**Kick-off: variable frequency AC drive, 7.5 kW**

Builders of pumps, conveyors and ventilation plant need a drive that sets the speed of one three-phase induction motor from inside a control cabinet. We plan 40,000 a year.

**Supply and motor**
- Three-phase 380 to 500 V, 50/60 Hz, behind the cabinet's 40 A fuses. Some sites have unearthed networks, and the drive must suit both kinds.
- Motor of 7.5 kW at 400 V: 15 A continuously, 20 A for one minute.

**Cabinet**
- It hangs upright on four M4 screws at 130 x 210 mm.
- Room is 170 mm wide, 260 mm high and 260 mm deep, wires and plugs aside. Another 100 mm stays free above and below.
- One person holds it up while driving the screws: 4.5 kg at most.
- Full load in air of 40 °C.

**Connections**
- Ten power wires up to 16 mm²: three mains, three motor, four for an outside brake resistor and a shared DC supply.
- 24 control wires up to 1.5 mm², and one RJ45 network plug.
- Two earth lugs on M5 screws, and our existing cable shield plate on two M4 screws 48 mm apart.

**Use and safety**
- Speed and settings are read and changed at the front, without tools.
- An input must remove the motor's torque while the mains stays on.
- Electrical safety to IEC 61800-5-1. Control wiring must be safe to touch with the mains on.
- IP20 with the terminal covers on. The covers are a separate project, but this one must provide the places that hold and lock them.
- Any stored voltage falls below 50 V within 15 minutes of isolation.
- If the cooling has a moving part, it is changed from outside without tools.

Processes, suppliers and layout are open.

**Design reasoning**

**Volts, amps and watts first**

A 500 V supply rectifies to 500 × √2 = 707 V, so the DC bus and everything on it must stand that with margin. I leave out a bus reactor to save mass. The mains current then comes in peaks, and I rate the input at 26.5 A, which the 40 A fuses carry. The motor's 20 A overload peaks at 20 × √2 = 28 A. One bought module, 1200 V and 40 A, holds rectifier, brake chopper and inverter. I rate the output at 17 A.

I take the losses as 230 W, 190 W of it in the module. That heat decides the layout.

**Getting 190 W out of a small box**

Still air is the first candidate. At about 6 W/m²K and a rise of 45 K it needs 190 / (6 × 45) = 0.7 m² of fins. At the cabinet's limits that means some 17 fins, 250 long and 82 deep. With a 12 mm base they weigh about 2.9 kg, against 1.0 kg for a blown sink. The drive would end near 5.6 kg, so still air loses on mass.

I blow the air instead. The sink has eleven fins, 54 mm deep and 165 mm long: 11 × 2 × 0.054 × 0.165 = 0.196 m². An 80 mm fan at the top end draws air in through 36 slots at the bottom, 36 × 3.8 × 28 = 3,830 mm². I estimate 60 m³/h, which warms by about 10 K on 190 W. With an estimated 0.22 K/W the module's seat reaches 40 + 190 × 0.22 = 82 °C. Both figures are still to be tested.

The sink is extruded in 6063, sawn, and faced on the module's side. A die casting with 1.5 degrees of draft would thicken each fin from 1.3 mm at the tip to 4.1 mm at the root, leaving 2.9 mm for air there. The extrusion leaves 5.1 mm.

**Two boards deep**

Filter and power stage need about 42,700 mm² of board. Side by side in a 170 mm case, with some 162 mm usable, they would be 264 mm long before any end wall. The limit is 260. Depth is easier to spare, so I stack them: the power board lies on the module, and the filter board stands 37 mm above it on a moulded tray. Three copper links of 12 x 1 mm join them, with 5.5 mm of air between neighbours. Their screws clamp copper bushes, so no laminate is squeezed.

The bus has four cans of 1,200 µF and 450 V, two in series and two such strings: 1,200 µF at 900 V. Standing on the front of the power board they would reach 165 mm from the wall, straight through the filter board, and take a 38 mm strip from it. The cabinet gives back only 20 mm of width. I hang them backwards into the air duct, beside the sink. They get cooled there, but they are live, so they stand 8.5 mm off the sink's side and their ends sit in a silicone cradle on the steel back plate.

**A housing that is also a duct**

A folded steel case would need liners round the live cans and separate duct walls. At 40,000 a year I mould the base in flame-retardant PC-ABS. A deck parts the duct from the electronics, and the same piece forms inlet grille, fan bay, board bosses and wall feet. This asks for draft in the deep rooms and four slides in the tool. Plastic creeps under a screw, so the four M4 screws of the sink clamp steel sleeves pressed into the deck. The deck also touches the sink, at up to 82 °C by the estimate above. Flame-retardant PC-ABS gives way under load from some 80 to 100 °C, so a grade that stays stiff there must be chosen before release.

The fan sits on pegs of its own cover. Two barbed tongues hold the cover in the top wall. Pinch them, pull, unplug the lead in the niche behind, and the fan is out. A grille moulded into the base stays behind: through an open bay fingers would reach the live cans, and its 8 mm windows stop the test finger of 12 mm.

**Thick wires, thin wires and earth**

Ring lugs for 16 mm² are about 12 mm wide. With 5.5 mm of air between them, seven would take 117 mm and need a crimping tool. I use rising cage clamps at 10.16 mm pitch, 71 mm for the seven. An M4 screw stands on a copper bar and pulls a steel cage up under the wire. At 1.4 N m it gives about 1.4 / (0.2 × 0.004) = 1,750 N. The bar's solder pin, 3 x 2 mm, is the narrowest copper there: 26.5 / 6 = 4.4 A/mm² over a few millimetres. A ribbed guard with an arch for each wire closes the motor side and pulls off forwards.

The 24 control clamps work the same way with M2.5 screws at 5.08 mm pitch. One row would be 122 mm long, and with 106.5 mm of display board the control block would outgrow the 222.5 mm body. I set them in two steps of twelve. The block sits at the front right, with a dial that turns and pushes, an escape key, a four-digit display and the RJ45 socket. A ribbon brings it 24 V, the serial link and two separate torque-off channels. A jumper closes the torque-off input as delivered.

The 24 V comes from a flyback transformer. Its safe pins stand on an outrigger, over 8 mm from the core.

Earth enters on a galvanised steel bar, 62 x 1.5 mm, with clinch nuts: M5 at 20 mm for the lugs, M4 at 48 mm for the shield plate. The bar is screwed to the sink. For unearthed networks a small link pulls forward by 6 mm and parts the filter from earth. Spring fingers hold it in both places.

**Order of assembly**

The boards are loaded and soldered first. Sleeves and earth bar go into the base, and the sink comes from behind. Thermal pad and power board follow from the front, and two M5 screws pull the module down. The back plate pushes its cradle over the cans. Then come earth strap, tray, filter board, fan and power cover, and on that the control block: rear shell, control board, loaded front. Jumper, lug screws and guard come last.

**Check against the brief**

- Size: met, 150 x 233.3 x 232 mm over the earth bar and the control block's brow, in a room of 170 x 260 x 260 mm.
- Mass: 3.8 kg is an estimate, to be weighed.
- Wall screws: met, 5 mm holes at 130 x 210 mm. The control block reaches over part of the upper right one, which needs a long screwdriver held about a degree off straight.
- Supply: to be tested; 900 V of capacitors for 707 V, 26.5 A behind 40 A. Leaving out the reactor makes the cans carry more ripple, about 14 A each by estimate. That is more than cans of this size usually carry: unless their maker confirms it, a reactor or more cans must be added.
- Unearthed networks: to be tested. With one blade left in the earth's fork, the pulled link would leave 3.2 mm of air, less than the 5.5 mm I want between mains and earth elsewhere. So both blades leave their forks, which makes 2 × 3.2 = 6.4 mm, and the forks themselves stand 8.2 - 2.6 = 5.6 mm apart. The impulse test follows.
- Motor current: 17 A rated; the one-minute overload and full load at 40 °C are to be tested.
- Power wires: missed at 16 mm². The open cage is 5.2 x 6.7 mm; stranded wire measures about 5.1 mm and may reach 5.3, and fine-stranded wire is thicker still. The cage must be widened to take the thickest of them, and the pitch and the guard grow with it.
- Control wires, RJ45, earth lugs: met, with 24 clamps open to 2.8 x 2.6 mm for wires of up to about 1.8 mm, and the M5 nuts above.
- Shield plate: met. The M4 nuts are 48 mm apart. Their axes lie only 3.3 mm off the end wall's face, and a pan head needs 4 mm, so the wall steps back by 2.5 mm there. That leaves 5.8 mm for the heads and the plate's edge.
- Settings at the front: met, with dial, key and display.
- Torque off and IEC 61800-5-1, including touch safety of the control wiring: to be tested.
- IP20: depends on the covers. Slots and a latch pocket in the power cover and hinge pins and a latch hole on the control block wait for them; without covers the drive is not IP20.
- Stored voltage: cans at +20 % hold 1,440 µF, and braking lifts the bus above 707 V. From the cans' full 900 V the bleeders may total 900 / (ln(900/50) × 0.00144) = 216 kΩ at most. I expect 11 to 13 minutes, to be tested. The large bus is the price of the ripple current.
- Fan change: no tools needed; it comes out upwards into the free 100 mm. The pinch force is to be tested. With the fan out, the base's grille keeps fingers off the live cans; what it costs in air must be measured.

The model that follows doesn't have the wider cages yet, and can't be released without them.

design.py (build123d, millimetres) builds the pieces and their assembly, and ends with product, the parts list, where each made piece names the folder of its shop programs. Its other words: bodies: what moves as one, the first standing still; joins: how the copies of a body hold; joints: a tree, each at 0 in the pose drawn; after: joints that move first; holds_by: the pair that keeps a setting, or hand, or load; stops: copies that meet at the end of a range; couples: gears, screws, belts and cables; followers: pushed along until they touch; cables: drawn only; order: each copy with the way it comes from, and how far; show: about six seconds of the product at work; stands: false if it is held, hung or bolted down; mounted: what a wall, door or bench holds; along: threaded on before the wire is fixed; in_place: wound, tied or threaded where it sits; limbs: a latch, tab or flap that bends as part of its piece; yearly: how many are made in a year; spec: the ratings, loads, sizes and flows of such a product; drives: what moves each axis; tools: tool points with their payload; harnesses: wires and cables with their ends, holds and runs, cut to length. Part 1 of 4:

FILE: design.py
"""Variable frequency AC drive, 7.5 kW, three-phase 400 V."""

import math

from build123d import *


def span(middle, size):
    return (middle - size / 2, middle + size / 2)


def grown(ends, by):
    return (ends[0] - by, ends[1] + by)


def mid(ends):
    return (ends[0] + ends[-1]) / 2


def both(ends, about=0):
    """A span and its mirror image."""
    return [ends, (2 * about - ends[1], 2 * about - ends[0])]


def row(middle, pitch, count):
    return [middle + pitch * (k - (count - 1) / 2) for k in range(count)]


DRAFT, DEEP_DRAFT, ROOT_R, EDGE_R = 0.5, 1, 0.8, 0.5
SHUT_OFF, GATE_SUNK = 3, 0.5  # the lean of edges where cavity and core meet, and the room for a gate's vestige
BOARD = 1.6
BOSS, PILOT, BOARD_HOLE = 6, 2.3, 3.2  # for tapping screws 2.9
SMALL_BOSS, SMALL_PILOT, SMALL_HOLE = 4.6, 1.75, 2.4  # for tapping screws 2.2
M3_HOLE, M4_HOLE, M5_HOLE, WAVE = 3.4, 4.5, 5.5, 0.5
CONICAL_M3, CONICAL_M4, CONICAL_M5 = (3.2, 7, 0.6), (4.3, 9, 1), (5.3, 11, 1.2)  # spring washers to DIN 6796, drawn tightened
CLINCH_NUTS = {3: (4.2, 6.3, 1.5), 4: (5.4, 7.9, 2), 5: (6.4, 8.7, 2)}  # hole, body and height; each sits behind its sheet, so that its screw draws it in
PRESS, PRESS_PLAY, CRUSH_RIB, STRIP_BARB = 0.2, 0.1, 0.4, 0.8  # a press fit in plastic runs clear, and grips by its ribs, edges or barbs alone
SLIDE_PLAY, LATCH_PLAY, CLAMP_PLAY = 0.3, 0.2, 0.2

# Power unit: outline and wall fixing
WIDTH, LENGTH = 150, 222.5
NOTCH_X, LOW_NOTCH_Y, TOP_NOTCH_Y, NOTCH_R, NOTCH_LEAN, CORNER_R, ROOM_R = 60.6, 11.3, 212.5, 5, 0.3, 1.2, 2.5
FOOT, FIXING_HOLE = 4, 5
FIXINGS = [(x, y) for x in (-65, 65) for y in (7, 217)]  # wall screws M4 at 130 x 210

# Base
RIM, SHOULDER, DECK = 124, 116, (73.4, 76)
LIP_INSET, RIM_INSET, END_WALL, DUCT_WALL = 2.1, 3.2, 1.6, 2
PARTITION_X, PARTITION_Y, JOG, JOG_Y = (44.4, 45.7), (35.4, 36.7), 0.8, (5, 6.5)
GUIDE_X, GUIDE_Y = (40.2, 45), (11.4, 12.6)
CATCH_X, CATCH_Y, CATCH_Z = (72.5, 74.8), (16, 34), (121.5, 123)
NOTCH_TAB_X, NOTCH_TAB_Y = (64.5, 69.2), (10.1, 11.6)
WELL_AT, WELL, WELL_BORE, WELL_TOP = (24.3, 8.2), 12, 7.4, 90
GUSSET = (8, 2.2)
PORT, PORT_SILL, TONGUE_RIB, TONGUE_RIB_YS = 85, 92, 1.4, (18, 26)
SINK_SEAT, SEAT_SUNK, BOND_OPENING, STRAP_OPENING = 10, 1, 10, 16
SLEEVE, SINK_WASHER = (4.3, 6, 4), (4.3, 9, 0.8)  # the sink's screws clamp steel sleeves, and no plastic
LUG_BAY, SHIELD_BAY = (34, 4, 2), (60, 2.5, 1)  # width, depth and radius: the end wall steps back round the earth lugs, and less far round the shield plate's screws
BARB_YS, BARB_WIDTH, BARB_Z, BARB = (62, 125, 188), 8, (119.5, 123), 0.8
BOARD_SCREWS = [(-39, 42), (39, 42), (-66.5, 203), (66.5, 203)]
TRAY_LEGS = [(-65.5, 43.3), (65.5, 43.3), (65.5, 115.5), (-4, 180), (-65.5, 180)]
INLET_SLOT, INLET_PITCH, INLET_COUNT, INLET_ZS = 3.8, 6.2, 18, [(7, 35), (39, 67)]
PLATE_RIB, PLATE_RIB_YS = 1.2, (24, 79, 118, 156.5)
RECESS, RECESS_Z, RECESS_YS = 1.2, (77, 114), [(15, 58), (60, 170), (172, 209)]
END_RECESSES = [((-32, 57), 86), ((-57, -34), 102.5)]  # each one's span and lower edge

# Cable guard
GUARD_WIDTH, GUARD_BOX, GUARD_DEPTH, GUARD_Z, GUARD_WALL = 108, 88, 10.8, (89, 123.3), 1.5
GUARD_FACE_Y, GUARD_HOOK_X = (-1.4, -0.15), (49, 54)
GUARD_RIB_XS, GUARD_SHELF_ZS, GUARD_LIP, GUARD_STEP_X, GUARD_TRAVEL = (-41.4, 0, 32, 41.4), (106, 111.5), 0.9, -14.4, 38.5
GUARD_ARCH, ARCH_TOP = 8.3, 105  # for a wire of 16 mm2 that is clamped under its bar
GUARD_TONGUE_X, GUARD_TONGUE_Y, GUARD_TONGUE_ZS, TONGUE_PLAY, TONGUE_LEAD_IN = (41.85, 44.6), (2.05, 3.45), [(86, 103), (113, 119)], 0.3, (0.8, 2.5)
TAB_X, TAB_ROOT, TAB_SWING = (GUARD_TONGUE_X[1] + TONGUE_PLAY, GUARD_WIDTH / 2), GUARD_TONGUE_ZS[0][1] + TONGUE_PLAY, 5  # the guard's two spring tabs
DETENT, DETENT_WIDTH, DETENT_LAND, DETENT_RAMPS = 0.8, 4, (91.1, 91.3), (28, 55)  # their noses go in easily and hold hard

# Cooling
DUCT_X = -14
SINK_X, SINK_Y, SINK_TOP, SINK_BASE, SINK_HALF, SINK_LEG, SINK_FOOT = -17.5, (18, 183), 71.4, 12, 43.5, 2.5, (6, 4.5)
FIN_ROOT, FIN_TIP, FIN_HEIGHT, FIN_COUNT, FIN_PITCH = 1.9, 1.3, 54, 11, 7
SINK_SCREWS = [(x, y) for x in span(SINK_X, 73) for y in (66, 177)]
SINK_THREAD, SINK_DRILL = (4, 8), (3.3, 9.5)  # blind, as they lie over fins
SLEEVE_TOP = SINK_TOP + SLEEVE[2]
PLATE_Z, PLATE_Y, PLATE_WIDTH, PLATE_WING = (2.8, 4), (14, 190.5), 144.4, (35, 208)
PLATE_SCREWS = [(SINK_X + side * (SINK_HALF + SINK_FOOT[0] / 2), y) for side in (-1, 1) for y in (32, 156.5)]
FAN, FAN_Y, FAN_Z, FAN_HOLES, FAN_HOLE, FAN_BORE, FAN_HUB = 80, (193.5, 218.5), 42.5, 71.5, 4.4, 77, 34
BAY_WIDTH, BAY_HEIGHT, BAY_WALL, BAY_R = 89, 81, 2, 0.6
BAY_WINDOW, BAY_WINDOW_PITCH = (8, 8), 9.6  # with the fan out, this grille keeps fingers off the live cans
GRILLE, GRILLE_SLOT, GRILLE_RADII, GRILLE_SPOKE, FAN_POST, FAN_PEG = 2, 4, row(27.9, 5.4, 4), 2.4, 7, 3.4
FAN_PEG_D, FAN_PEG_RIB = 3.6, 1.2  # the pegs' ribs stand across the diagonals, so the cover may shrink 0.4 a corner more or less
# Each latch of the fan cover is an E: two legs run in to a cross bar, and from there a barbed tongue runs back out to the finger
LATCH, LATCH_WIDTH, LATCH_TONGUE, LATCH_SLIT, LATCH_BAR_Y, LATCH_X = 1.8, 28, 14, 1, (195, 199), BAY_WIDTH / 2 - SLIDE_PLAY
FAN_BARB, FAN_BARB_Y, BARB_GROOVE, GRIP_LIP = 0.9, (209, 212.5), 1.3, (0.8, 1.2)
FINGER, FINGER_Y, FINGER_Z = 14.5, 214.5, span(FAN_Z, 20)
NICHE_X, NICHE_Y, NICHE_TOP, FAN_LEAD_AT = (DUCT_X - BAY_WIDTH / 2, -36), 208.8, 100, [-45.5, 211, 67]

# Earthing
EARTH_BAR, EARTH_BAR_X, EARTH_BAR_Y = 1.5, (-31, 31), (-10.8, 45)
EARTH_TOP = SINK_TOP + EARTH_BAR
LUG_Y = -3.3  # for cable lugs M5 of 16 mm2 to DIN 46234, or tube lugs 12 wide and 3 thick
LUG_SCREWS, SHIELD_HOLES = ([(x, LUG_Y) for x in span(0, apart)] for apart in (20, 48))
BAR_NUTS = {5: LUG_SCREWS, 4: SHIELD_HOLES, 3: [WELL_AT]}
BOND_AT = (DUCT_X, 38)
STRAP, STRAP_WIDTH, STRAP_Y, STRAP_WEB_X = EARTH_BAR, 10, 96, -60.6
STRAP_FOOT_AT, STRAP_HEAD_AT = (SINK_SCREWS[0][0], STRAP_Y), (-66.7, STRAP_Y)

# Power board and what it carries
MODULE, MODULE_AT, MODULE_HOLES, MODULE_SEAT = (45, 107.5, 17), (DUCT_X, 116), 93, 6.5
MODULE_SCREWS = [(MODULE_AT[0], MODULE_AT[1] + side * MODULE_HOLES / 2) for side in (-1, 1)]
MODULE_GRID, MODULE_SIDE, MODULE_END, MODULE_PIN, MODULE_PIN_HOLE = 3.81, 20.95, 39.6, 1.2, 1.7
MODULE_PINS = [*[(MODULE_SIDE, MODULE_GRID * k) for k in range(-8, 8, 3)], *[(MODULE_GRID * k, MODULE_END) for k in (2, -2, -3)],
               *[(-MODULE_SIDE, MODULE_GRID * k) for k in (9, 8, 7, 6, 5, 3, 2, 0, -1, -3, -4)], *[(MODULE_GRID * k, -MODULE_END) for k in (-4, -2, 2, 4)]]
MODULE_PILOT, MODULE_GUIDE, MODULE_GUIDES = 2.1, 2.6, [(x, side * MODULE_HOLES / 2) for x in (-16, 16) for side in (-1, 1)]
PASTE = 0.1
MODULE_Z = SINK_TOP + PASTE
POWER_Z = MODULE_Z + MODULE[2]
POWER_TOP = POWER_Z + BOARD
POWER_WIDTH, POWER_Y, TONGUE_WIDTH, TONGUE_Y = 141.4, (38, 208.3), 72, 15
CAN, CAN_HEIGHT, CAN_X, CAN_OPENING = 35, 75, 52, 38  # the cans are live, and stand 8.5 off the earthed sink's side
CANS = [(CAN_X, y) for pair in (79, 156.5) for y in span(pair, 37)]  # each pair shares a potential
CAN_PINS, CAN_HOLE = [(0, -5), (0, 5)], 2
CAN_LEADS = [(x + u, y + v) for x, y in CANS for u, v in CAN_PINS]
CAN_FILM, CAN_FILM_X, CAN_FILM_Y, CAN_FILM_HOLE, CAN_FILM_STEP = 0.5, (31, POWER_WIDTH / 2), (39.5, 196), 4, (33, 168)
CRADLE_TOP, CRADLE_FLOOR, CRADLE_WALL, CRADLE_GRIP, CRADLE_WAIST, CAN_VENT = 21, 1.5, 2, 0.4, 32, 12
CRADLE_PEG, CRADLE_PEGS = 5, [(CAN_X + side * 12, y) for side in (-1, 1) for y in PLATE_RIB_YS[1:]]
RELAY, RELAY_AT = (32.3, 27.4, 20.4), (-53, 68)
RELAY_CONTACTS, CONTACT_HOLE, RELAY_COIL = [(3.25, 9.4), (5.8, -8.4)], 1.6, [(-9.4, 5.6), (-9.4, -4.6)]
RESISTOR, RESISTORS, RESISTOR_PINS = (14, 18, 22.7), [(-28.8, 55), (-13.5, 55)], [(0, 5.1), (0, -5.1)]
LEAD_HOLE, LEAD_PLAY, LEAD = 1.1, 0.3, 3
TRANSFORMER_AT, TRANSFORMER_AXIS = (18, 190), 13
ETD_WIDTH, ETD_HALF, ETD_LEG, ETD_WINDOW, ETD_DEPTH = 29.8, 15.8, 9.5, 22.7, 11  # core ETD 29
BOBBIN_BORE, BOBBIN_TUBE, BOBBIN_FLANGE, BOBBIN_LENGTH, BOBBIN_CHEEK = 10, 11.8, 21.6, 21, 1.1
BOBBIN_PIN, BOBBIN_PITCH, BOBBIN_ROW, BOBBIN_PIN_Z, BOBBIN_RAIL, BOBBIN_FOOT = 0.8, 5.08, 12.7, (-3.5, 4.2), (BOBBIN_LENGTH / 2, 14.5), 3
BOBBIN_XS = [BOBBIN_PITCH * (k - 2.5) for k in range(6)]
SAFE_XS, OUTRIGGER_X = (-23.5, -28.5), -31  # the safe side's two pins stand on an outrigger, over 8 from the core and the other windings
BOBBIN_PINS = [(x, -BOBBIN_ROW) for x in BOBBIN_XS] + [(x, BOBBIN_ROW) for x in SAFE_XS]
AIR_GAP, MARGIN, LEAD_NOTCH, CHEEK_FOOT, CORE_REST = 0.5, 0.9, (2.6, 4.6), (17, 7), 1.8
# The flyback's windings from the tube outward, with tape between them; side: the row of pins that their leads go to
PRIMARY = dict(turns=110, wire=0.4, build=(BOBBIN_TUBE, 14.6), side=-1, pins=BOBBIN_XS[3::2])
DRIVER_WINDING = dict(turns=16, wire=0.5, build=(15.2, 16.4), side=-1, pins=BOBBIN_XS[:2])  # 18 V
CONTROL_WINDING = dict(turns=21, wire=0.6, build=(17, 18.6), side=1, pins=SAFE_XS)  # 24 V, triple-insulated wire
WRAP = 0.3
FAN_HEADER, FAN_HEADER_Y, FAN_HEADER_AT, FAN_PINS = (7.4, 6.1), (-2.3, 2.2, 9.2), (FAN_LEAD_AT[0], 199), [(1.25, 0), (-1.25, 0)]
RIBBON_WAYS, RIBBON_AT = 7, [(50, 203), (50, 185)]  # box headers 2 x 7 to IEC 60603-13

# Filter board and what it carries
FILTER_TOP = 129
FILTER_Z = FILTER_TOP - BOARD
FILTER_X, FILTER_Y, FILTER_NOTCH = (-70.6, 61), (38.7, 178), (36, 124)
FILTER_SCREWS = [(-55, 45), (55, 45), (55, 119), (30, 172), (-55, 172)]
TRAY_X, TRAY_Y, TRAY_Z = (-71, 71), (37.6, 186), (121.5, 123.5)
# A screen parts the rising ribbon from the live board, and a keeper grips it at the tray's edge, so that all its slack lies over the tray
SCREEN_X, SCREEN_Y, SCREEN_RETURN = span(RIBBON_AT[0][0], 30), (189.4, 191), 4.5
KEEPER, KEEPER_X, KEEPER_Y, KEEPER_MOUTH = 2, span(RIBBON_AT[0][0], 19), (193.5, 194.4), (54, 57)
TRAY_RIB, TRAY_BEAM, TRAY_BEAM_YS, TRAY_BOSS, CHOKE_REST = 1.4, 5, (62, 126, 150), 10, 54
LEG, LEG_WALL, BARRIER, BARRIER_Y, TRAY_RIB_YS = 10.6, 1.6, 87, (35, 36.8), (54, 74)
CHOKE_AT, RING, WINDING, WINDING_WIDTH, CARRIER, CARRIER_D = (-24, 136), (50, 30, 30), 4.5, 16, 1.5, 60
WINDING_ANGLES, CHOKE_WIRE, CHOKE_HOLE, CHOKE_LEAD_R, CHOKE_LEAD_TURNS = (60, 180, 300), 2.24, 2.6, 21, (31, 40)
CHOKE_ENDS = [[polar(CHOKE_LEAD_R, angle + side * turn) for turn in CHOKE_LEAD_TURNS] for angle in WINDING_ANGLES for side in (-1, 1)]
MAINS_LINKS = [(23.5, 73.5 + 17.5 * k) for k in range(3)]
BUSH, BUSH_BORE, BUSH_HOLE, BUSH_FLANGE, BUSH_Z = 8, 4.3, 8.2, (10, 1), FILTER_Z - 0.6  # the links' screws clamp these bushes, and no laminate
MAINS_LINK, MAINS_LINK_WIDTH, MAINS_LINK_LEG, MAINS_LINK_PIN, MAINS_LINK_PINS, CLINCH_HOLE = 1, 12, -7.5, 2, (-3.5, 0, 3.5), CLINCH_NUTS[4][0]
MAINS_PINS, MAINS_PIN_HOLE = [[(x + MAINS_LINK_LEG, y + pin) for pin in MAINS_LINK_PINS] for x, y in MAINS_LINKS], 2.5
FILM_CAP, FILM_PITCH = (26.5, 11, 20), 22.5
LINE_CAPS, LOAD_CAPS = [(-53 + 19.5 * k, 92) for k in range(3)], [(45, y) for _, y in MAINS_LINKS]

# Filter earthing link
LINK_AT, LINK_TOP, LINK_TRAVEL, LINK_GRIP = (-63.1, 63.5), 12, 6, [(0.4, 0.3), (1.4, 1), (3.7, 1)]
LINK_BODY, LINK_SOCKET, SOCKET_HEIGHT, LINK_LUG = (10.4, 11), (12.8, 13.2), 10.6, (1.9, 2.5)
BRIDGE, BRIDGE_WIDTH, BLADE_Y, HUMP = 0.4, 4.5, 4.1, 1.5
BLADE_TIP, BLADE_BARB_Z = 6, 10.3  # pulled up, each blade stands 3.2 off its fork, which makes 6.4 in series
FORK, FORK_PIN, FORK_HEIGHT, FORK_PINCH = 0.5, 1, 8.8, 0.1
LINK_RIDGE = (4.2, 0.8)
# A spring finger in each of the carrier's legs rides over a land in the socket, and clicks in under it or over it
CLICK_X, CLICK_Y, CLICK_SLIT, CLICK_ROOT, CLICK_NOSE_Z, CLICK, CLICK_RAMP, CLICK_SWING = (3.1, 4.5), (-LINK_BODY[1] / 2, -2.3), 0.8, 10, (1, 1.4), 0.45, 50, 4
CLICK_NOSE_Y = (-5.3, -2.9)
SOCKET_PEGS, SOCKET_PEG_HOLE, SOCKET_RIB = [(-5.7, -5.9), (5.7, 5.9)], 1, (2, 1.2)

# Power terminals; heights count from the board
POLE_PITCH, POLE_Y, POLE_HEIGHT, COLLAR, COLLAR_TOP = 10.16, (-5.9, 7.1), 27, 7.9, 29
NOSE_Y, HEEL_Y, NOSE_HEIGHT, NOSE_WIDTH, PROBE_SLOT = -9.8, 7.9, 16, 9.8, (6.6, 1.5, 3.4)
POLE_PEGS, POLE_PEG_HOLE = [(-3.4, -8.4), (3.4, -8.4)], 2.4  # they keep the screwdriver's torque and the wire's pull off the solder
MAINS_POLES = [(-28 + POLE_PITCH * (k - 1), 61.8) for k in range(3)]
MOTOR_POLES = [(POLE_PITCH * (k - 3), 27) for k in range(7)]
POWER_SLOTS = (20, 85, -30, 70, 10, -50, 40, 50, -35, -35)
# Rising cage clamps: the screw's tip stands on the bar, and the cage rises by travel. Its bends meet the bar with slack left under and over it.
# The bar stands on a narrow foot and its shoulders grip well off the board, for creepage; a lip over the head keeps the screw captive
POWER_CLAMP = dict(thread=4, pitch=0.7, head=(6.4, 2.4), slot=(1, 1.2), lip=0.4, shank=10.8, tip=14.6, travel=6.5,
                   cage=(8.2, 6.6), strip=1.5, slack=(0.2, 0.2), apron=(3.4, 5.5), guide=3.45,
                   bar=(4.7, 2), leg_y=5.9, foot=4.4, stem=(7, 9.5), leg=8.4, grip=(2.5, 5), pin=3, hole=3.8)
SIGNAL_CLAMP = dict(thread=2.5, pitch=0.45, head=(3.9, 1.2), slot=(0.6, 0.6), lip=0.3, shank=4.9, tip=7.3, travel=2.4,
                    cage=(4, 3.9), strip=0.6, slack=(0.2, 0.05), yoke=2, flare=45, guide=2.25,
                    bar=(2.4, 1), leg_y=2.75, foot=2, stem=(2.4, 3.6), leg=4.3, grip=(1.8, 3.6), pin=0.9, hole=1.5)
BAR_BEND, CAGE_BEND, SOLDER_PIN = 0.8, 0.5, 3.4  # the bends' inside radii are in thicknesses
YOKE_R, CAGE_WINDOW_R = 0.4, 0.2
CREEP_SLOT, CREEP_SLOT_Y = 1.5, (0, 10)  # in the board, between neighbouring poles
FLAP_X, FLAP_Y, FILM = (-32.2, 2), (20.7, 34.5), 0.25

# Power cover
COVER_TOP, COVER_WALL, ROOF, HOOD_X, HOOD_Y = 198, 1.8, 2, 30.2, 73.1
STEP_Y, STEP_Z, STEP_X = 76.8, 195.5, (-71.8, 28.3)
COVER_SLOT_XS, COVER_SLOT, COVER_SLOT_Z = (-64, 18.7), 7.1, 191.5
FLOOR_Y, FLOOR_Z = 36.4, (129.2, 131)
MAINS_WINDOW_X, FLOOR_STEP_Y, SILL_BOSS, SILL_BOSS_XS = (-46.3, -11.1), 49, 2.4, row(-29, 10, 4)
LEDGE_X, LEDGE_TOP, RAIL_TOP = (-72.4, -50.1), 141, 138.5
LINK_LABEL, LINK_LABEL_AT = (7, 13), (-63.6, 48)
TOWER_X, TOWER_Y, TOWER_TOP = (-0.9, 27.9), 34.3, 188
POCKET_X, POCKET_Y, POCKET_FLOOR, POCKET_BEVEL = (2, 18.4), (37, 66), 180, 1
ARM, ARM_ROOT, ARM_KNEE, ARM_TIP_Y, ARM_NIB_Y, ARM_SWING = 2, (3.8, 39.5), (1.05, 51), 57.3, (54.9, 56.3), 4
ARM_BEND, ARM_NIB, ARM_SLIT, ARM_Z = 10, 1.9, 0.6, POCKET_FLOOR + 0.4
SEAT, SEAT_BOSS = 177, 11
RIBBON_PORT = (28, 14)
COVER_RIB, HOOD_RIB_XS, HOOD_RIB_YS, SEAT_RIB_YS = (1.15, 6), (-41, -5), (112, 148, 184), (80, 120, 160)
VENT, VENT_PITCH, VENT_ZS, VENT_ROWS = 2.5, 6, [(138, 160), (164, 186)], [(DUCT_X, 13), (145, 17)]

# Control block
BLOCK_X, BLOCK_WIDTH, BLOCK_Y, BLOCK_APEX = 52.8, 44.4, (29, 213.5), 217.5
SEAM, SHELL_WALL, THIN_WALL, CROWN_WALL, CROWN_R, CAP_R = 198, 1.6, 1.4, 2, 200, 2.5
SHELL_VENT, SHELL_VENT_XS, SHELL_VENT_Z = 2, row(BLOCK_X, 4.5, 7), (185, 195)
BROW_Y, BROW_TOP, GROOVE_Y, GROOVE = (100, 103.2), 232, 114.2, 0.8
FASCIA, FASCIA_END, CAP = 227.2, 178, 220.5
BLOCK_SCREWS = [(BLOCK_X + side * 15, y) for side, ys in ((-1, (43, 113, 155, 197)), (1, (43, 197))) for y in ys]
HOOK_YS, HOOK_WIDTH, HOOK, HOOK_BARB, HOOK_Z = {-1: (84, 138, 203), 1: (44, 112, 203)}, 8, 1.5, 0.6, (187, 190)
PRY, PRY_Y, SEAL_NOTCH, SEAL_NOTCH_YS = (0.6, 1.2), (93.8, 96.8), (1.2, 3.2), (186.7, 189, 191)
PANEL_WIDTH, PANEL_Y, PANEL, PANEL_SUNK = 41.8, (141.5, 176.2), 1, 0.5
PANEL_SEAT = FASCIA - PANEL_SUNK - PANEL
WINDOW_WIDTH, WINDOW_Y, WINDOW = 40.6, (178.4, 201.2), 1.1
MASK_WIDTH, MASK_Y, DISPLAY = 37.8, (178.7, 195.1), (30, 14, 8)
LAMP, LAMP_XS, LAMP_Y = (3, 1.3), (BLOCK_X - 4.5, BLOCK_X + 4.5), 197.8
CHARGE_AT, CHARGE_LAMP, CHARGE_DISH = (37.9, 205.2), 2.7, (7.4, 4.6)
DIAL_AT, DIAL, DIAL_DISH, DIAL_Z, DIAL_RISE, DIAL_TURN = (BLOCK_X, 163), 22.6, 12, (224.8, 227.9), 1.7, -9.5
DIAL_SKIRT = 2  # it reaches under the shell, where the gate's vestige runs free
KEY_AT, KEY, KEY_Z, KEY_TRAVEL = (68.6, 170.9), 7.4, (222.8, 226.1), 0.3
DIAL_HOLE, KEY_HOLE = DIAL + 0.7, KEY + SLIDE_PLAY
ENCODER, ENCODER_BUSH, SHAFT, SHAFT_FLAT, SHAFT_TOP, PUSH = (12, 12, 6.5), 11.5, 6, 4.5, 18, 0.5
TACT, PLUNGER, PLUNGER_TOP = (6, 6, 3.6), 3.3, 17.5
JACK, JACK_AT, JACK_HOLE_X, JACK_HOLE_Y = (14.6, 16.4, 16.5), (64.3, 131.4), (56.4, 71.9), (121.6, 140)
JACK_FLOOR, JACK_STEPS, JACK_DEPTH, JACK_SHOULDER, SHIELD = -5.2, [(2.2, 11.9), (4.1, 6.6), (5.7, 4.2)], 13.5, 2, 0.25
DANGER_X, DANGER_Y, LABEL = (33.6, 55.4), (118.3, 140.3), 0.1
CONTROL_Z, TERMINAL_TOP, DISPLAY_TOP, CARD_WIDTH = 181, 200.5, 207.5, 37.2
JACK_COLLAR_Z, KEY_GUIDE, KEY_FLANGE, KEY_BRIM = 222.2, 5.3, (-1.4, -0.4), 8.6
PIPE_FOOT, PIPE_WEB, PIPE_BAR, PIPE_ARM, PIPE_LEG = 208.7, (212.9, 215.5), 2.4, 3.6, 1.8
# The charge lamp is on the power board, fed by the bus; a light guide brings its light to the light pipe
BUS_LAMP_AT, LIGHT_GUIDE, LIGHT_GUIDE_Z, GUIDE_SEAT_Z, GUIDE_BEND, PIPE_HOLE = (CHARGE_AT[0], 184.6), (2.5, 3), (POWER_TOP + 1.4, SEAT - ROOF - 0.4), 127, 15, 4.2
CONTROL_Y, TERMINAL_Y, DISPLAY_Y = (32, 210.5), (31.3, 106), (104, 210.5)
TERMINAL_SCREWS = [(38, 36), (39, 71.5), (58.5, 33.7)]
DISPLAY_SCREWS = [(38, 110), (67.6, 146), (38, 171), (64, 207)]
STACK_AT, STACK, STACK_WAYS = [(47, 54), (42, 134)], (5.08, 33.02, 8.5), 13
STACK_RIB, STACK_RIB_PITCH = 1.1, 7  # a rib under each side of a stacking socket bears the push of its header
DISPLAY_REST = (37.5, 131)  # the end of a rib of the front shell that backs the display board's header
REST, REST_YS = (3.8, 1.5), {-1: (101,), 1: (64, 101)}  # ribs of the rear shell that bear the screwdriver's push on the terminal board
PIN, PIN_PITCH, PIN_HOLE = 0.64, 2.54, 1
ENCODER_PINS, ENCODER_LUGS, LUG_HOLE = [(-2.5, -7.5), (0, -7.5), (2.5, -7.5), (-2.5, 7), (2.5, 7)], [(-5.6, 0), (5.6, 0)], 2.2
TACT_PINS, DISPLAY_ROWS = [(0, -2.5), (0, 2.5)], 10.16
JACK_PINS, SHIELD_PINS, SHIELD_HOLE = [(-5 + PIN_PITCH * (k % 2), PIN_PITCH * (k - 3.5) / 2) for k in range(8)], [(3, y) for y in span(0, 15.5)], 1.6

# Control terminal bay
BAY_UNDER, BAY_FLOOR, ENTRY_TOP, RIGHT_LEDGE, BAY_RIM = 211.5, 213.5, 223.4, 223.6, 1.2
LEFT_FLOOR, RAMP_X, RAMP_R, TROUGH = 209.5, (42.8, 46.5), 6, 203.8  # the trough lies under the open cages' floors, and takes a ferrule's collar
LEFT_UNDER, TROUGH_UNDER = 207.7, 202.4  # clear of the switches and the relays' pins
LOW_TIER_X, LOW_STRIP_X, RELAY_STRIP_X, LOW_TIER_Y, LOW_TIER_TOP = 53.1, 56, 57.2, 33.8, 215.9
HIGH_TIER_X, HIGH_STRIP_X, HIGH_TIER_Y, HIGH_TIER_TOP = (60.7, 71.8), 63.7, 35.8, 227.2
HIGH_WINDOW_X, RELAY_ENTRY, RELAY_HOLE, RELAY_RING, RELAY_RIB, BEAD_R = (65.1, 70.1), 3.2, 3.7, 6, 1.3, 0.35
LOW_RIB, HIGH_RIB = ((50.1, 53.9), (TROUGH, 210.5)), ((59.6, 61.5), (LOW_TIER_TOP, 222))
WAY_PITCH, WAY_Y, WAY_HEIGHT, WAY_LIFT, WAY_END = 5.08, (-3.8, 4), 14, 11.4, 0.4
WAY_STEP = (3.3, 4.1)  # the blocks' backs step in under the shell
LOW_X, HIGH_X, RELAY_HOLE_X = 58.3, 67.1, 58
LOGIC_WAYS = [(LOW_X, 85 - WAY_PITCH * k) for k in range(10)]
RELAY_2_WAYS = [(LOW_X, 96.8 - WAY_PITCH * k) for k in range(2)]
ANALOGUE_WAYS = [(HIGH_X, 81.8 - WAY_PITCH * k) for k in range(9)]
RELAY_1_WAYS = [(HIGH_X, 98.5 - WAY_PITCH * k) for k in range(3)]
SIGNAL_SLOTS = (0, 50, -50, -10, 75, -70, 75, 75, -45, -60, -45, -45, 50, -65, 0, 5, -75, -65, -60, -55, -75, -55, -45, -55)
SWITCH_X, SWITCH_SLOT, SWITCH_WIDTH, SWITCH_HEIGHT, KNOB = 39.4, 3.3, 5.5, 7, 2.2
SWITCH_PIN_X = -0.6
LOGIC_SWITCH = dict(y=82.5, window=11.4, travel=4, knob=1.2, pins=4)
SENSOR_SWITCH = dict(y=95.8, window=7.4, travel=3, knob=1.5, pins=3)
LATCH_HOLE_X, LATCH_HOLE_Y = (34.6, 37.8), (62.3, 68.4)
JUMPER_WAYS, JUMPER_GRIP_X, JUMPER_GRIP, JUMPER_PIN = LOGIC_WAYS[:2], (48.2, 52.1), (7.9, 3.4), 2  # as delivered, a jumper feeds safe torque off from P24
JUMPER, JUMPER_BACK_X, JUMPER_TIP_X, JUMPER_BEVEL = 0.8, (49.5, 51.5), LOW_X + 0.8, 1.4
HINGE_X, HINGE_Z, HINGE_PIN, HINGE_FLAT, HINGE_GAP_Y = 73.2, 225.6, 1.8, 225.2, 96.4
HINGE_LUG_X, HINGE_LUG_Y, HINGE_LUG_TOP, HINGE_TIP_YS = (70.9, 74.75), (29.25, 31), 226.9, (28.4, 97.9)

# ---------------------------------------------------------------- sketches and features

PLANES = {"X": (Plane.YZ, Vector(1, 0, 0)), "Y": (Plane.XZ, Vector(0, 1, 0)), "Z": (Plane.XY, Vector(0, 0, 1))}
ALL = (-300, 300)
ORIGIN = [(0, 0)]


def rects(us, vs, radius=0):
    """A rectangle for each pair of spans; us and vs are one span or a list of them."""
    with BuildSketch() as sketch:
        for u in us if isinstance(us, list) else [us]:
            for v in vs if isinstance(vs, list) else [vs]:
                with Locations((mid(u), mid(v))):
                    Rectangle(u[1] - u[0], v[1] - v[0])
        if radius:
            fillet(sketch.vertices(), radius)
    return sketch.sketch


def tiles(size, places=ORIGIN, radius=0):
    with BuildSketch() as sketch:
        with Locations(*places):
            Rectangle(*size[:2])
        if radius:
            fillet(sketch.vertices(), radius)
    return sketch.sketch


def discs(diameter, places=ORIGIN):
    with BuildSketch() as sketch:
        with Locations(*places):
            Circle(diameter / 2)
    return sketch.sketch


def outline(corners):
    """A polygon; a third number rounds that corner."""
    with BuildSketch() as sketch:
        Polygon(*[corner[:2] for corner in corners], align=None)
        for radius in sorted({corner[2] for corner in corners if len(corner) == 3}):
            places = [corner[:2] for corner in corners if corner[2:] == (radius,)]
            fillet([v for v in sketch.vertices() if any(math.dist((v.X, v.Y), place) < 1e-4 for place in places)], radius)
    return sketch.sketch


def symmetric(half, about=0):
    """The outline whose right half is given."""
    return outline([(about + u, *rest) for u, *rest in half] + [(about - u, *rest) for u, *rest in reversed(half)])


def clipped(whole, us, vs):
    with BuildSketch() as sketch:
        add(whole)
        add(rects(us, vs), mode=Mode.INTERSECT)
    return sketch.sketch


def ribbed(diameter, places=ORIGIN, bore=False):
    """A peg for a hole of this size, or a bore for such a shaft, with four crush ribs."""
    way = -1 if bore else 1
    with BuildSketch() as sketch, Locations(*places):
        Circle((diameter - way * PRESS_PLAY) / 2)
        with PolarLocations(diameter / 2 + way * (PRESS / 2 - CRUSH_RIB), 4):
            RegularPolygon(CRUSH_RIB, 4, mode=Mode.SUBTRACT if bore else Mode.ADD)
    return sketch.sketch


def seat_ribs(size, at):
    """Six crush ribs round a rectangle of this size."""
    across, along = (side - PRESS + 2 * CRUSH_RIB for side in size[:2])
    with BuildSketch() as sketch, Locations(at):
        with Locations(*[(x, 0) for x in span(0, across)], *[(x, y) for x in span(0, 0.6 * size[0]) for y in span(0, along)]):
            RegularPolygon(CRUSH_RIB, 4)
    return sketch.sketch


def nose(foot, crest, land, ramps):
    """A detent's side view: from the foot to a land at the crest, with a ramp of so many degrees below and above."""
    below, above = (abs(crest - foot) / math.tan(math.radians(ramp)) for ramp in ramps)
    return outline([(foot, land[0] - below), (crest, land[0]), (crest, land[1]), (foot, land[1] + above)])


def hexagons(hole, places):
    """Pegs too small for ribs: their six edges crush in the round hole."""
    with BuildSketch() as sketch, Locations(*places):
        RegularPolygon((hole + PRESS) / 2, 6)
    return sketch.sketch


def barbed(width, z):
    """The right edge of a strip that is pushed up into plastic, from its barb's tip on."""
    return [((width + PRESS_PLAY + PRESS) / 2, z), (width / 2, z + STRIP_BARB)]


def folded(path, thickness, radius):
    """The edge of a strip whose middle runs along path, with square bends of that inside radius."""
    points = [Vector(*point) for point in path]
    ways = [(b - a).normalized() for a, b in zip(points, points[1:])]
    sides = {1: [], -1: []}
    for point, before, after in zip(points, [ways[0], *ways], [*ways, ways[-1]]):
        turn = round(before.cross(after).Z)
        across = Vector(0, 0, 1).cross(before + after if turn else before) * thickness / 2
        for side, corners in sides.items():
            corner = point + across * side
            corners.append((corner.X, corner.Y, radius + thickness * (turn != side)) if turn else (corner.X, corner.Y))
    return outline(sides[-1] + sides[1][::-1])


def pad(sketch, start, end, axis="Z", lean=0, mode=Mode.ADD, radius=0):
    """Extrudes a sketch from start to end along an axis; its sides draw in by lean degrees on the way, and radius rounds its far edges."""
    plane, way = PLANES[axis]
    root = Plane(origin=way * start, z_dir=way * (end - start))
    solids = []
    for face in (Pos(root.origin) * plane.location * sketch).faces():
        solid = Solid.extrude(face, way * (end - start))
        if lean:
            solid = solid.draft([side for side in solid.faces() if abs(side.normal_at().dot(way)) < 0.5], root, lean)
        if radius:
            solid = solid.fillet(radius, solid.faces().sort_by(Axis(root.origin, root.z_dir))[-1].edges())
        solids.append(solid)
    add(solids, mode=mode)


def pocket(sketch, start, end, axis="Z", lean=0, radius=0):
    pad(sketch, start, end, axis, lean, Mode.SUBTRACT, radius)


def round_roots(part, level, radius=EDGE_R, axis=Axis.Z):
    """Rounds the roots of all that stands on the faces at this level."""
    fillet(part.edges().filter_by_position(axis, *span(level, 0.01)).filter_by(Edge.is_interior), radius)


def round_corners(part, xs=ALL, ys=ALL, zs=ALL, radius=ROOT_R, room=False):
    """Rounds the inside corners whose middles lie within these spans; those of a room are its outer edges."""
    normals = {}
    for face in part.faces():
        for edge in face.edges():
            if all(low - 0.01 < size < high + 0.01 for size, (low, high) in zip(edge @ 0.5, (xs, ys, zs))):
                normals.setdefault(edge, []).append(face.normal_at(edge @ 0.5))
    fillet([edge for edge, pair in normals.items() if pair[0].cross(pair[-1]).dot(edge % 0.5) * (1 if room else -1) > 0.2], radius)


def hollow(sketch, start, end, mode=Mode.SUBTRACT):
    """A deep room that is open below, with its corners rounded."""
    with BuildPart() as room:
        pad(sketch, start, end, lean=DEEP_DRAFT)
        round_corners(room, zs=(start + 1, end), room=True)
    add(room.part, mode=mode)


def turned(corners, mode=Mode.ADD, at=(0, 0)):
    """Revolves an outline of radii and heights about an upright axis."""
    revolve(Pos(*at) * Plane.XZ.location * outline(corners), Axis((*at, 0), (0, 0, 1)), mode=mode)


def leads(hole, places):
    pad(discs(hole - LEAD_PLAY, places), 0, -LEAD)


def block(size, radius=0, holes=()):
    """A bought part with a plain case, standing on z = 0, and its leads for each size of hole."""
    with BuildPart() as part:
        pad(tiles(size, radius=radius), 0, size[2])
        for hole, places in holes:
            leads(hole, places)
    return part.part


def around(place, offsets):
    return [(place[0] + u, place[1] + v) for u, v in offsets]


# ---------------------------------------------------------------- base, guard and cover


def unit_plan(inset=0, end_inset=0, corner=CORNER_R, end_corner=CORNER_R):
    """The power unit's outline with its four corner recesses; end_inset and end_corner hold at the terminal end."""
    x, low_x, top_x = WIDTH / 2 - inset, NOTCH_X - end_inset, NOTCH_X - inset
    low_y, top_y = LOW_NOTCH_Y + end_inset, TOP_NOTCH_Y - inset
    return symmetric([(low_x - NOTCH_LEAN, end_inset, end_corner), (low_x, low_y, NOTCH_R + end_inset), (x, low_y, end_corner),
                      (x, top_y, corner), (top_x, top_y, NOTCH_R + inset), (top_x - NOTCH_LEAN, LENGTH - inset, corner)])


def base_rooms(mode=Mode.SUBTRACT):
    """The electronics' room over the deck, and the air duct under it."""
    pad(unit_plan(RIM_INSET, END_WALL, END_WALL, END_WALL), RIM, DECK[1], lean=DRAFT, mode=mode)
    pad(unit_plan(DUCT_WALL, END_WALL, ROOM_R, ROOM_R), 0, DECK[0], lean=DEEP_DRAFT, mode=mode)


def bay_mouth(play=0):
    """The opening in the top wall: the fan's room, and over it the niche for its plug"""
    (left, right), (low, top) = span(DUCT_X, BAY_WIDTH - 2 * play), span(FAN_Z, BAY_HEIGHT - 2 * play)
    x, z = NICHE_X[1] - play, NICHE_TOP - play
    return outline([(*corner, 1) for corner in ((left, low), (right, low), (right, top), (x, top), (x, z), (left, z))])


def fan_bay(mode=Mode.SUBTRACT):
    """The fan's room, the plug's niche, the grille to the duct, closed behind the fan's hub, and a recess for a finger at each latch"""
    left, right = span(DUCT_X, BAY_WIDTH)
    pad(rects((left - FINGER / 2, left + 2), FINGER_Z, 1), LENGTH, FINGER_Y, "Y", DRAFT, mode)
    pad(rects((right - 2, right + FINGER), (FINGER_Z[0], DECK[0]), 1), LENGTH, FINGER_Y, "Y", DRAFT, mode, ROOT_R)
    pad(rects(span(DUCT_X, BAY_WIDTH), span(FAN_Z, BAY_HEIGHT), 1), LENGTH, FAN_Y[0] - 0.2, "Y", DRAFT, mode, BAY_R)
    pad(bay_mouth(), LENGTH, NICHE_Y, "Y", DRAFT, mode)
    windows = [(x, z) for x in row(DUCT_X, BAY_WINDOW_PITCH, 8) for z in row(mid((PLATE_Z[1], DECK[0])), BAY_WINDOW_PITCH, 7)
               if math.dist((x, z), (DUCT_X, FAN_Z)) > FAN_HUB / 3]
    pad(tiles(BAY_WINDOW, windows), FAN_Y[0], FAN_Y[0] - 3, "Y", DRAFT, mode)


def barb_grooves():
    """The latches' barbs catch in them; they are open to the back"""
    wall = DUCT_X + BAY_WIDTH / 2
    pocket(rects(both((wall - 1, wall + BARB_GROOVE), DUCT_X), (FAN_BARB_Y[0] - 1, FAN_BARB_Y[1] + 0.1)), FAN_Z + LATCH_TONGUE / 2 + 0.5, 0, lean=-DRAFT)


def can_openings():
    """Each pair of cans shares an opening in the deck, which leaves the bosses beside it standing"""
    with BuildSketch() as sketch:
        add(discs(CAN_OPENING, CANS))
        add(rects(span(CAN_X, CAN_VENT), [(low[1], top[1]) for low, top in (CANS[:2], CANS[2:])]))
        add(discs(BOSS + 0.6, BOARD_SCREWS + TRAY_LEGS), mode=Mode.SUBTRACT)
    return sketch.sketch


def lug_bay(size, wall=0):
    """The room before the end wall for earth lugs or shield screws; with wall, the outside of the wall round it"""
    half, depth, radius = size[0] / 2 + wall, size[1] + wall, size[2] + wall
    return symmetric([(half + 0.2, wall - 1), (half, depth, radius)])


def detent(play=0):
    """The nose on each of the guard's tabs; with play, its groove in the base"""
    return nose(GUARD_FACE_Y[1], DETENT + play, grown(DETENT_LAND, play / 2), DETENT_RAMPS)

def make_base():
    half, lip = WIDTH / 2, WIDTH / 2 - LIP_INSET
    bay_x, bay_z = span(DUCT_X, BAY_WIDTH), span(FAN_Z, BAY_HEIGHT)
    bay = clipped(unit_plan(0.8), grown(bay_x, 2.5), (FAN_Y[0] - BAY_WALL - 0.2, LENGTH - 1))
    module_window, over, under = (MODULE[0] + 2, MODULE[1] + 2), (DECK[1] + 1, NICHE_TOP), (3 * FOOT, DECK[0] - 1)
    with BuildPart() as part:
        pad(outline([(0, 0), (LENGTH, 0), (LENGTH, FOOT - 0.2), (TOP_NOTCH_Y - 2, FOOT), (LOW_NOTCH_Y + 2, FOOT), (0, FOOT - 0.2)]), *ALL, "X")
        pad(rects(span(0, WIDTH), (0, LENGTH), 4), 0, FOOT, mode=Mode.INTERSECT)
        pad(unit_plan(), 0, SHOULDER)
        pad(unit_plan(LIP_INSET, corner=ROOM_R), SHOULDER, RIM)
        pocket(discs(FIXING_HOLE, FIXINGS), FOOT, 0, lean=-2 * DRAFT)
        base_rooms()

        # Terminal bay: two side pockets, the guard's guides and the cable port
        for side in (-1, 1):
            inner, outer = ([(x + JOG, 1), (x + JOG, JOG_Y[0]), (x, JOG_Y[1])] for x in PARTITION_X)
            wall = [*reversed(inner), *outer, (PARTITION_X[1], PARTITION_Y[0], ROOT_R), (lip - 1, PARTITION_Y[0]),
                    (lip - 1, PARTITION_Y[1]), (PARTITION_X[0], PARTITION_Y[1])]
            pad(outline([(side * x, *rest) for x, *rest in wall]), RIM, DECK[1], lean=-DRAFT)
            gusset = [(lip - 0.8, PARTITION_Y[0] - GUSSET[1]), (lip - 0.8, mid(PARTITION_Y)), (lip - GUSSET[0], mid(PARTITION_Y))]
            pad(outline([(side * x, y) for x, y in gusset]), RIM - 1, DECK[1], lean=-DRAFT)
        pad(rects(both(GUIDE_X), GUIDE_Y), RIM, DECK[1], lean=-DRAFT)
        pad(rects(span(0, TONGUE_WIDTH + 2), [span(y, TONGUE_RIB) for y in TONGUE_RIB_YS]), POWER_Z, DECK[1], lean=-DRAFT)
        pad(rects(both(span(TONGUE_WIDTH / 2 + 1.2, TONGUE_RIB)), (TONGUE_Y, BARRIER_Y[0] - 0.5)), PORT_SILL, DECK[1], lean=-DRAFT)
        pocket(rects(span(0, PORT), (PORT_SILL, RIM)), -1, END_WALL + 1, "Y")
        pocket(rects(span(0, GUARD_BOX + 0.6), (GUARD_Z[1] - GUARD_WALL, RIM)), -1, END_WALL + 1, "Y")
        pad(rects(both(CATCH_X), CATCH_Y), *CATCH_Z)
        pad(rects(both(NOTCH_TAB_X), NOTCH_TAB_Y), *CATCH_Z)
        for xs in both(grown(TAB_X, 0.5)):
            pocket(detent(LATCH_PLAY / 2), *xs, "X")

        # Walls of the fan bay
        pad(bay, DECK[0], 0, lean=DRAFT)
        pad(outline([(-NOTCH_X - 4, TOP_NOTCH_Y - 1.5), (bay_x[0], TOP_NOTCH_Y - 1.5), (bay_x[0], TOP_NOTCH_Y + 5), (0.5 - NOTCH_X, TOP_NOTCH_Y + 5),
                     (-NOTCH_X - 1, TOP_NOTCH_Y + 1.5)]), DECK[0], 0, lean=DRAFT)
        pad(bay, DECK[1], bay_z[1] + BAY_WALL, lean=DRAFT)
        pad(rects((NICHE_X[0] - END_WALL, NICHE_X[1] + BAY_WALL), (NICHE_Y, LENGTH - 1)), bay_z[1], NICHE_TOP + BAY_WALL, lean=DRAFT)
        pad(rects(both((bay_x[1], bay_x[1] + 4), DUCT_X), (FAN_BARB_Y[0] - 3.5, FAN_BARB_Y[1] + 0.5)), DECK[0], 0, lean=DRAFT)
        pad(rects((bay_x[1], bay_x[1] + 4), (FAN_BARB_Y[0], FINGER_Y + 0.5)), DECK[0], 0, lean=DRAFT)
        pad(rects((bay_x[1], bay_x[1] + FINGER + BAY_WALL), (FINGER_Y - BAY_WALL, LENGTH - 1)), DECK[0], FINGER_Z[0] - BAY_WALL, lean=DRAFT)

        # A baffle sends the air through the fins and along the capacitors
        pad(rects((1.5 - half, SINK_X - SINK_HALF - 1), span(PLATE_RIB_YS[0], PLATE_RIB)), PLATE_Z[1] + SINK_FOOT[1] + 0.5, DECK[0], lean=-DEEP_DRAFT)

        # Board bosses; then the corners between the walls are rounded, and the roots on both sides of the deck
        pad(discs(BOSS, BOARD_SCREWS + TRAY_LEGS), POWER_Z, DECK[1], lean=-DRAFT)
        for corners in ((span(0, 2 * GUIDE_X[1]), (GUIDE_Y[0] - 1, PARTITION_Y[0]), over), (ALL, grown(PARTITION_Y, GUSSET[1] + 1), over),
                        ((NICHE_X[1], half), (NICHE_Y + 1, LENGTH), over), (ALL, (0, PARTITION_Y[0]), under), ((bay_x[1], half), (NICHE_Y, LENGTH), under)):
            round_corners(part, *corners, CORNER_R)
        side_pockets = [(xs, (0, PARTITION_Y[0]), DECK[1]) for xs in both((PARTITION_X[1], half))]
        for xs, ys, level in ((ALL, ALL, NICHE_TOP + BAY_WALL), *side_pockets, (ALL, ALL, DECK[1]), (ALL, (0, FINGER_Y), DECK[0])):
            round_corners(part, xs, ys, (level, level))

        # The earth screw's well
        pad(discs(WELL, [WELL_AT]), WELL_TOP, DECK[1], lean=-DRAFT)
        pad(rects(span(WELL_AT[0], 5), (1, 4)), WELL_TOP, DECK[1], lean=-DRAFT)
        pocket(discs(WELL_BORE, [WELL_AT]), WELL_TOP, DECK[1] - SEAT_SUNK, lean=DRAFT)

        # Fan bay and air inlet
        fan_bay()
        barb_grooves()
        pocket(rects([span(x, INLET_SLOT) for x in row(0, INLET_PITCH, INLET_COUNT)], INLET_ZS), 0, 4, "Y")

        # Deck: seats for sink and boards, openings for module, capacitors and earth parts
        pad(tiles([size + 4 for size in module_window], [MODULE_AT], 3), DECK[0], SINK_TOP)
        pad(discs(SINK_SEAT, SINK_SCREWS), DECK[0], SINK_TOP)
        pad(discs(WELL_BORE, [WELL_AT]), DECK[0], EARTH_TOP)
        pocket(discs(SINK_SEAT - 0.4, SINK_SCREWS), DECK[1], SLEEVE_TOP)
        pocket(ribbed(SLEEVE[1], SINK_SCREWS, bore=True), SINK_TOP, SLEEVE_TOP)
        pocket(discs(SLEEVE[1] + SLIDE_PLAY, SINK_SCREWS), SLEEVE_TOP, SLEEVE_TOP - 1.2)
        for opening in (tiles(module_window, [MODULE_AT], 1), discs(BOND_OPENING, [BOND_AT]),
                        discs(M3_HOLE, [WELL_AT]), tiles((STRAP_OPENING, STRAP_WIDTH + 2), [STRAP_FOOT_AT], 1)):
            pocket(opening, SINK_TOP, DECK[1], lean=-DRAFT)
        pocket(can_openings(), *grown(DECK, ROOT_R))
        pocket(discs(PILOT, BOARD_SCREWS + TRAY_LEGS), POWER_Z, DECK[1] + 1, lean=DRAFT)
        pad(rects(both((half - 5, half - 1.5)), [span(y, PLATE_RIB) for y in PLATE_RIB_YS]), PLATE_Z[1], DECK[0], lean=-DRAFT)

        # The earth bar lies on the sill of a slot in the end wall, which is notched for its nuts
        for size in (LUG_BAY, SHIELD_BAY):
            pad(lug_bay(size, END_WALL), PORT_SILL, DECK[1], lean=-DRAFT)
        for size in (LUG_BAY, SHIELD_BAY):
            pocket(lug_bay(size), DECK[0], PORT_SILL)
        pocket(rects(grown(EARTH_BAR_X, SLIDE_PLAY), (SINK_TOP, DECK[0])), 0, 4, "Y")
        for thread in (4, 5):
            _, body, height = CLINCH_NUTS[thread]
            pocket(rects([span(x, body + 2 * SLIDE_PLAY) for x, _ in BAR_NUTS[thread]], (SINK_TOP - height - SLIDE_PLAY, SINK_TOP)), 0, 4, "Y")

        # Barbs for the cover; recesses keep the upper walls even and take the rating plates
        for side in (-1, 1):
            barb = [(lip, BARB_Z[0]), (lip + BARB, BARB_Z[0]), (lip + BARB, BARB_Z[0] + 0.8), (lip, BARB_Z[1])]
            for y in BARB_YS:
                pad(outline([(side * x, z) for x, z in barb]), *span(y, BARB_WIDTH), "Y")
            pocket(rects(RECESS_YS, RECESS_Z, 2), side * half, side * (half - RECESS), "X", 5, ROOT_R)
        for xs, low in END_RECESSES:
            pocket(rects(xs, (low, RECESS_Z[1]), 2), LENGTH, LENGTH - RECESS, "Y", 5, ROOT_R)
    return part.part


def guard_windows():
    """The mould forms the tongues through them, and the lower two free the spring tabs"""
    with BuildSketch() as sketch:
        add(rects(both([x + TONGUE_PLAY for x in GUARD_TONGUE_X]), [grown(zs, TONGUE_PLAY) for zs in GUARD_TONGUE_ZS]))
        add(rects(both(grown(GUARD_TONGUE_X, TONGUE_PLAY)), (GUARD_TONGUE_ZS[0][0] - TONGUE_PLAY, PORT_SILL + 1)))
    return sketch.sketch


def make_cable_guard():
    top, under, back = GUARD_Z[1], GUARD_Z[1] - GUARD_WALL, GUARD_FACE_Y[1]
    shelves, (outer, inner) = [*GUARD_SHELF_ZS, top - GUARD_WALL / 2], GUARD_TONGUE_Y
    cells = [[grown(ends, -GUARD_WALL / 2) for ends in zip(walls, walls[1:])] for walls in (GUARD_RIB_XS, shelves)]
    with BuildPart() as part:
        pad(rects(span(0, GUARD_WIDTH), (GUARD_Z[0], top - 0.8)), *GUARD_FACE_Y, "Y")
        pad(rects(span(0, GUARD_BOX), (under, top)), back, GUARD_DEPTH, "Y", DRAFT)
        pocket(rects((GUARD_STEP_X, GUARD_BOX), (top - 0.3, RIM)), back, GUARD_DEPTH, "Y", -DRAFT)
        pad(rects(span(0, 2 * GUARD_RIB_XS[-1] + GUARD_WALL), (shelves[0] - GUARD_WALL / 2, shelves[-1])), back, GUARD_DEPTH, "Y", DRAFT)
        pocket(rects(*cells, ROOT_R), GUARD_DEPTH, back, "Y", DRAFT, 0.5)
        pad(rects(span(0, 2 * GUIDE_X[0] - 1), span(shelves[0], GUARD_WALL - 0.3)), GUARD_DEPTH, GUARD_DEPTH + GUARD_LIP, "Y")
        # Tapered tongues run behind the base's end wall; the lower ones stand on ribs and bear the tabs' push
        pad(rects(both(span(GUARD_RIB_XS[-1], GUARD_WALL)), (PORT_SILL + 1, shelves[0])), back, inner, "Y", DRAFT)
        for low, high in GUARD_TONGUE_ZS:
            for xs in both(GUARD_TONGUE_X):
                pad(outline([(outer, high), (outer, low + TONGUE_LEAD_IN[1]), (outer + TONGUE_LEAD_IN[0], low), (inner, low), (inner, high)]), *xs, "X")
        pocket(guard_windows(), *GUARD_FACE_Y, "Y")
        # Hooks lie over the base's rim
        pad(rects(both(GUARD_HOOK_X), GUARD_FACE_Y), top - 1, RIM + 1.4)
        pad(rects(both(GUARD_HOOK_X), (GUARD_FACE_Y[0], END_WALL + 0.2)), RIM + 0.2, RIM + 1.4)
        # Two spring tabs click into the base's end wall
        for xs in both(TAB_X):
            pad(detent(), *span(mid(xs), DETENT_WIDTH), "X")
        # An arch for each wire
        pocket(rects([span(x, GUARD_ARCH) for x, _ in MOTOR_POLES], (GUARD_Z[0] - 5, ARCH_TOP), 3), *GUARD_FACE_Y, "Y")
    return part.part


def latch_arm(side, slit=0):
    """One of the two spring arms that lock the terminal cover; with slit, the gap that frees it from the floor."""
    inner = [(ARM_ROOT[0], POCKET_Y[0] + (0.8 if slit else -0.5)), (*ARM_ROOT, ARM_BEND), (*ARM_KNEE, ARM_BEND), (ARM_KNEE[0], ARM_TIP_Y + slit)]
    corners = [(x - slit, *rest) for x, *rest in inner] + [(x + ARM + slit, *rest) for x, *rest in reversed(inner)]
    return outline([(mid(POCKET_X) + side * x, *rest) for x, *rest in corners])


VENT_XS, VENT_YS = ([span(place, VENT) for place in row(middle, VENT_PITCH, count)] for middle, count in VENT_ROWS)
BARB_WINDOWS = [span(y, BARB_WIDTH + 1) for y in BARB_YS], grown(BARB_Z, LATCH_PLAY)
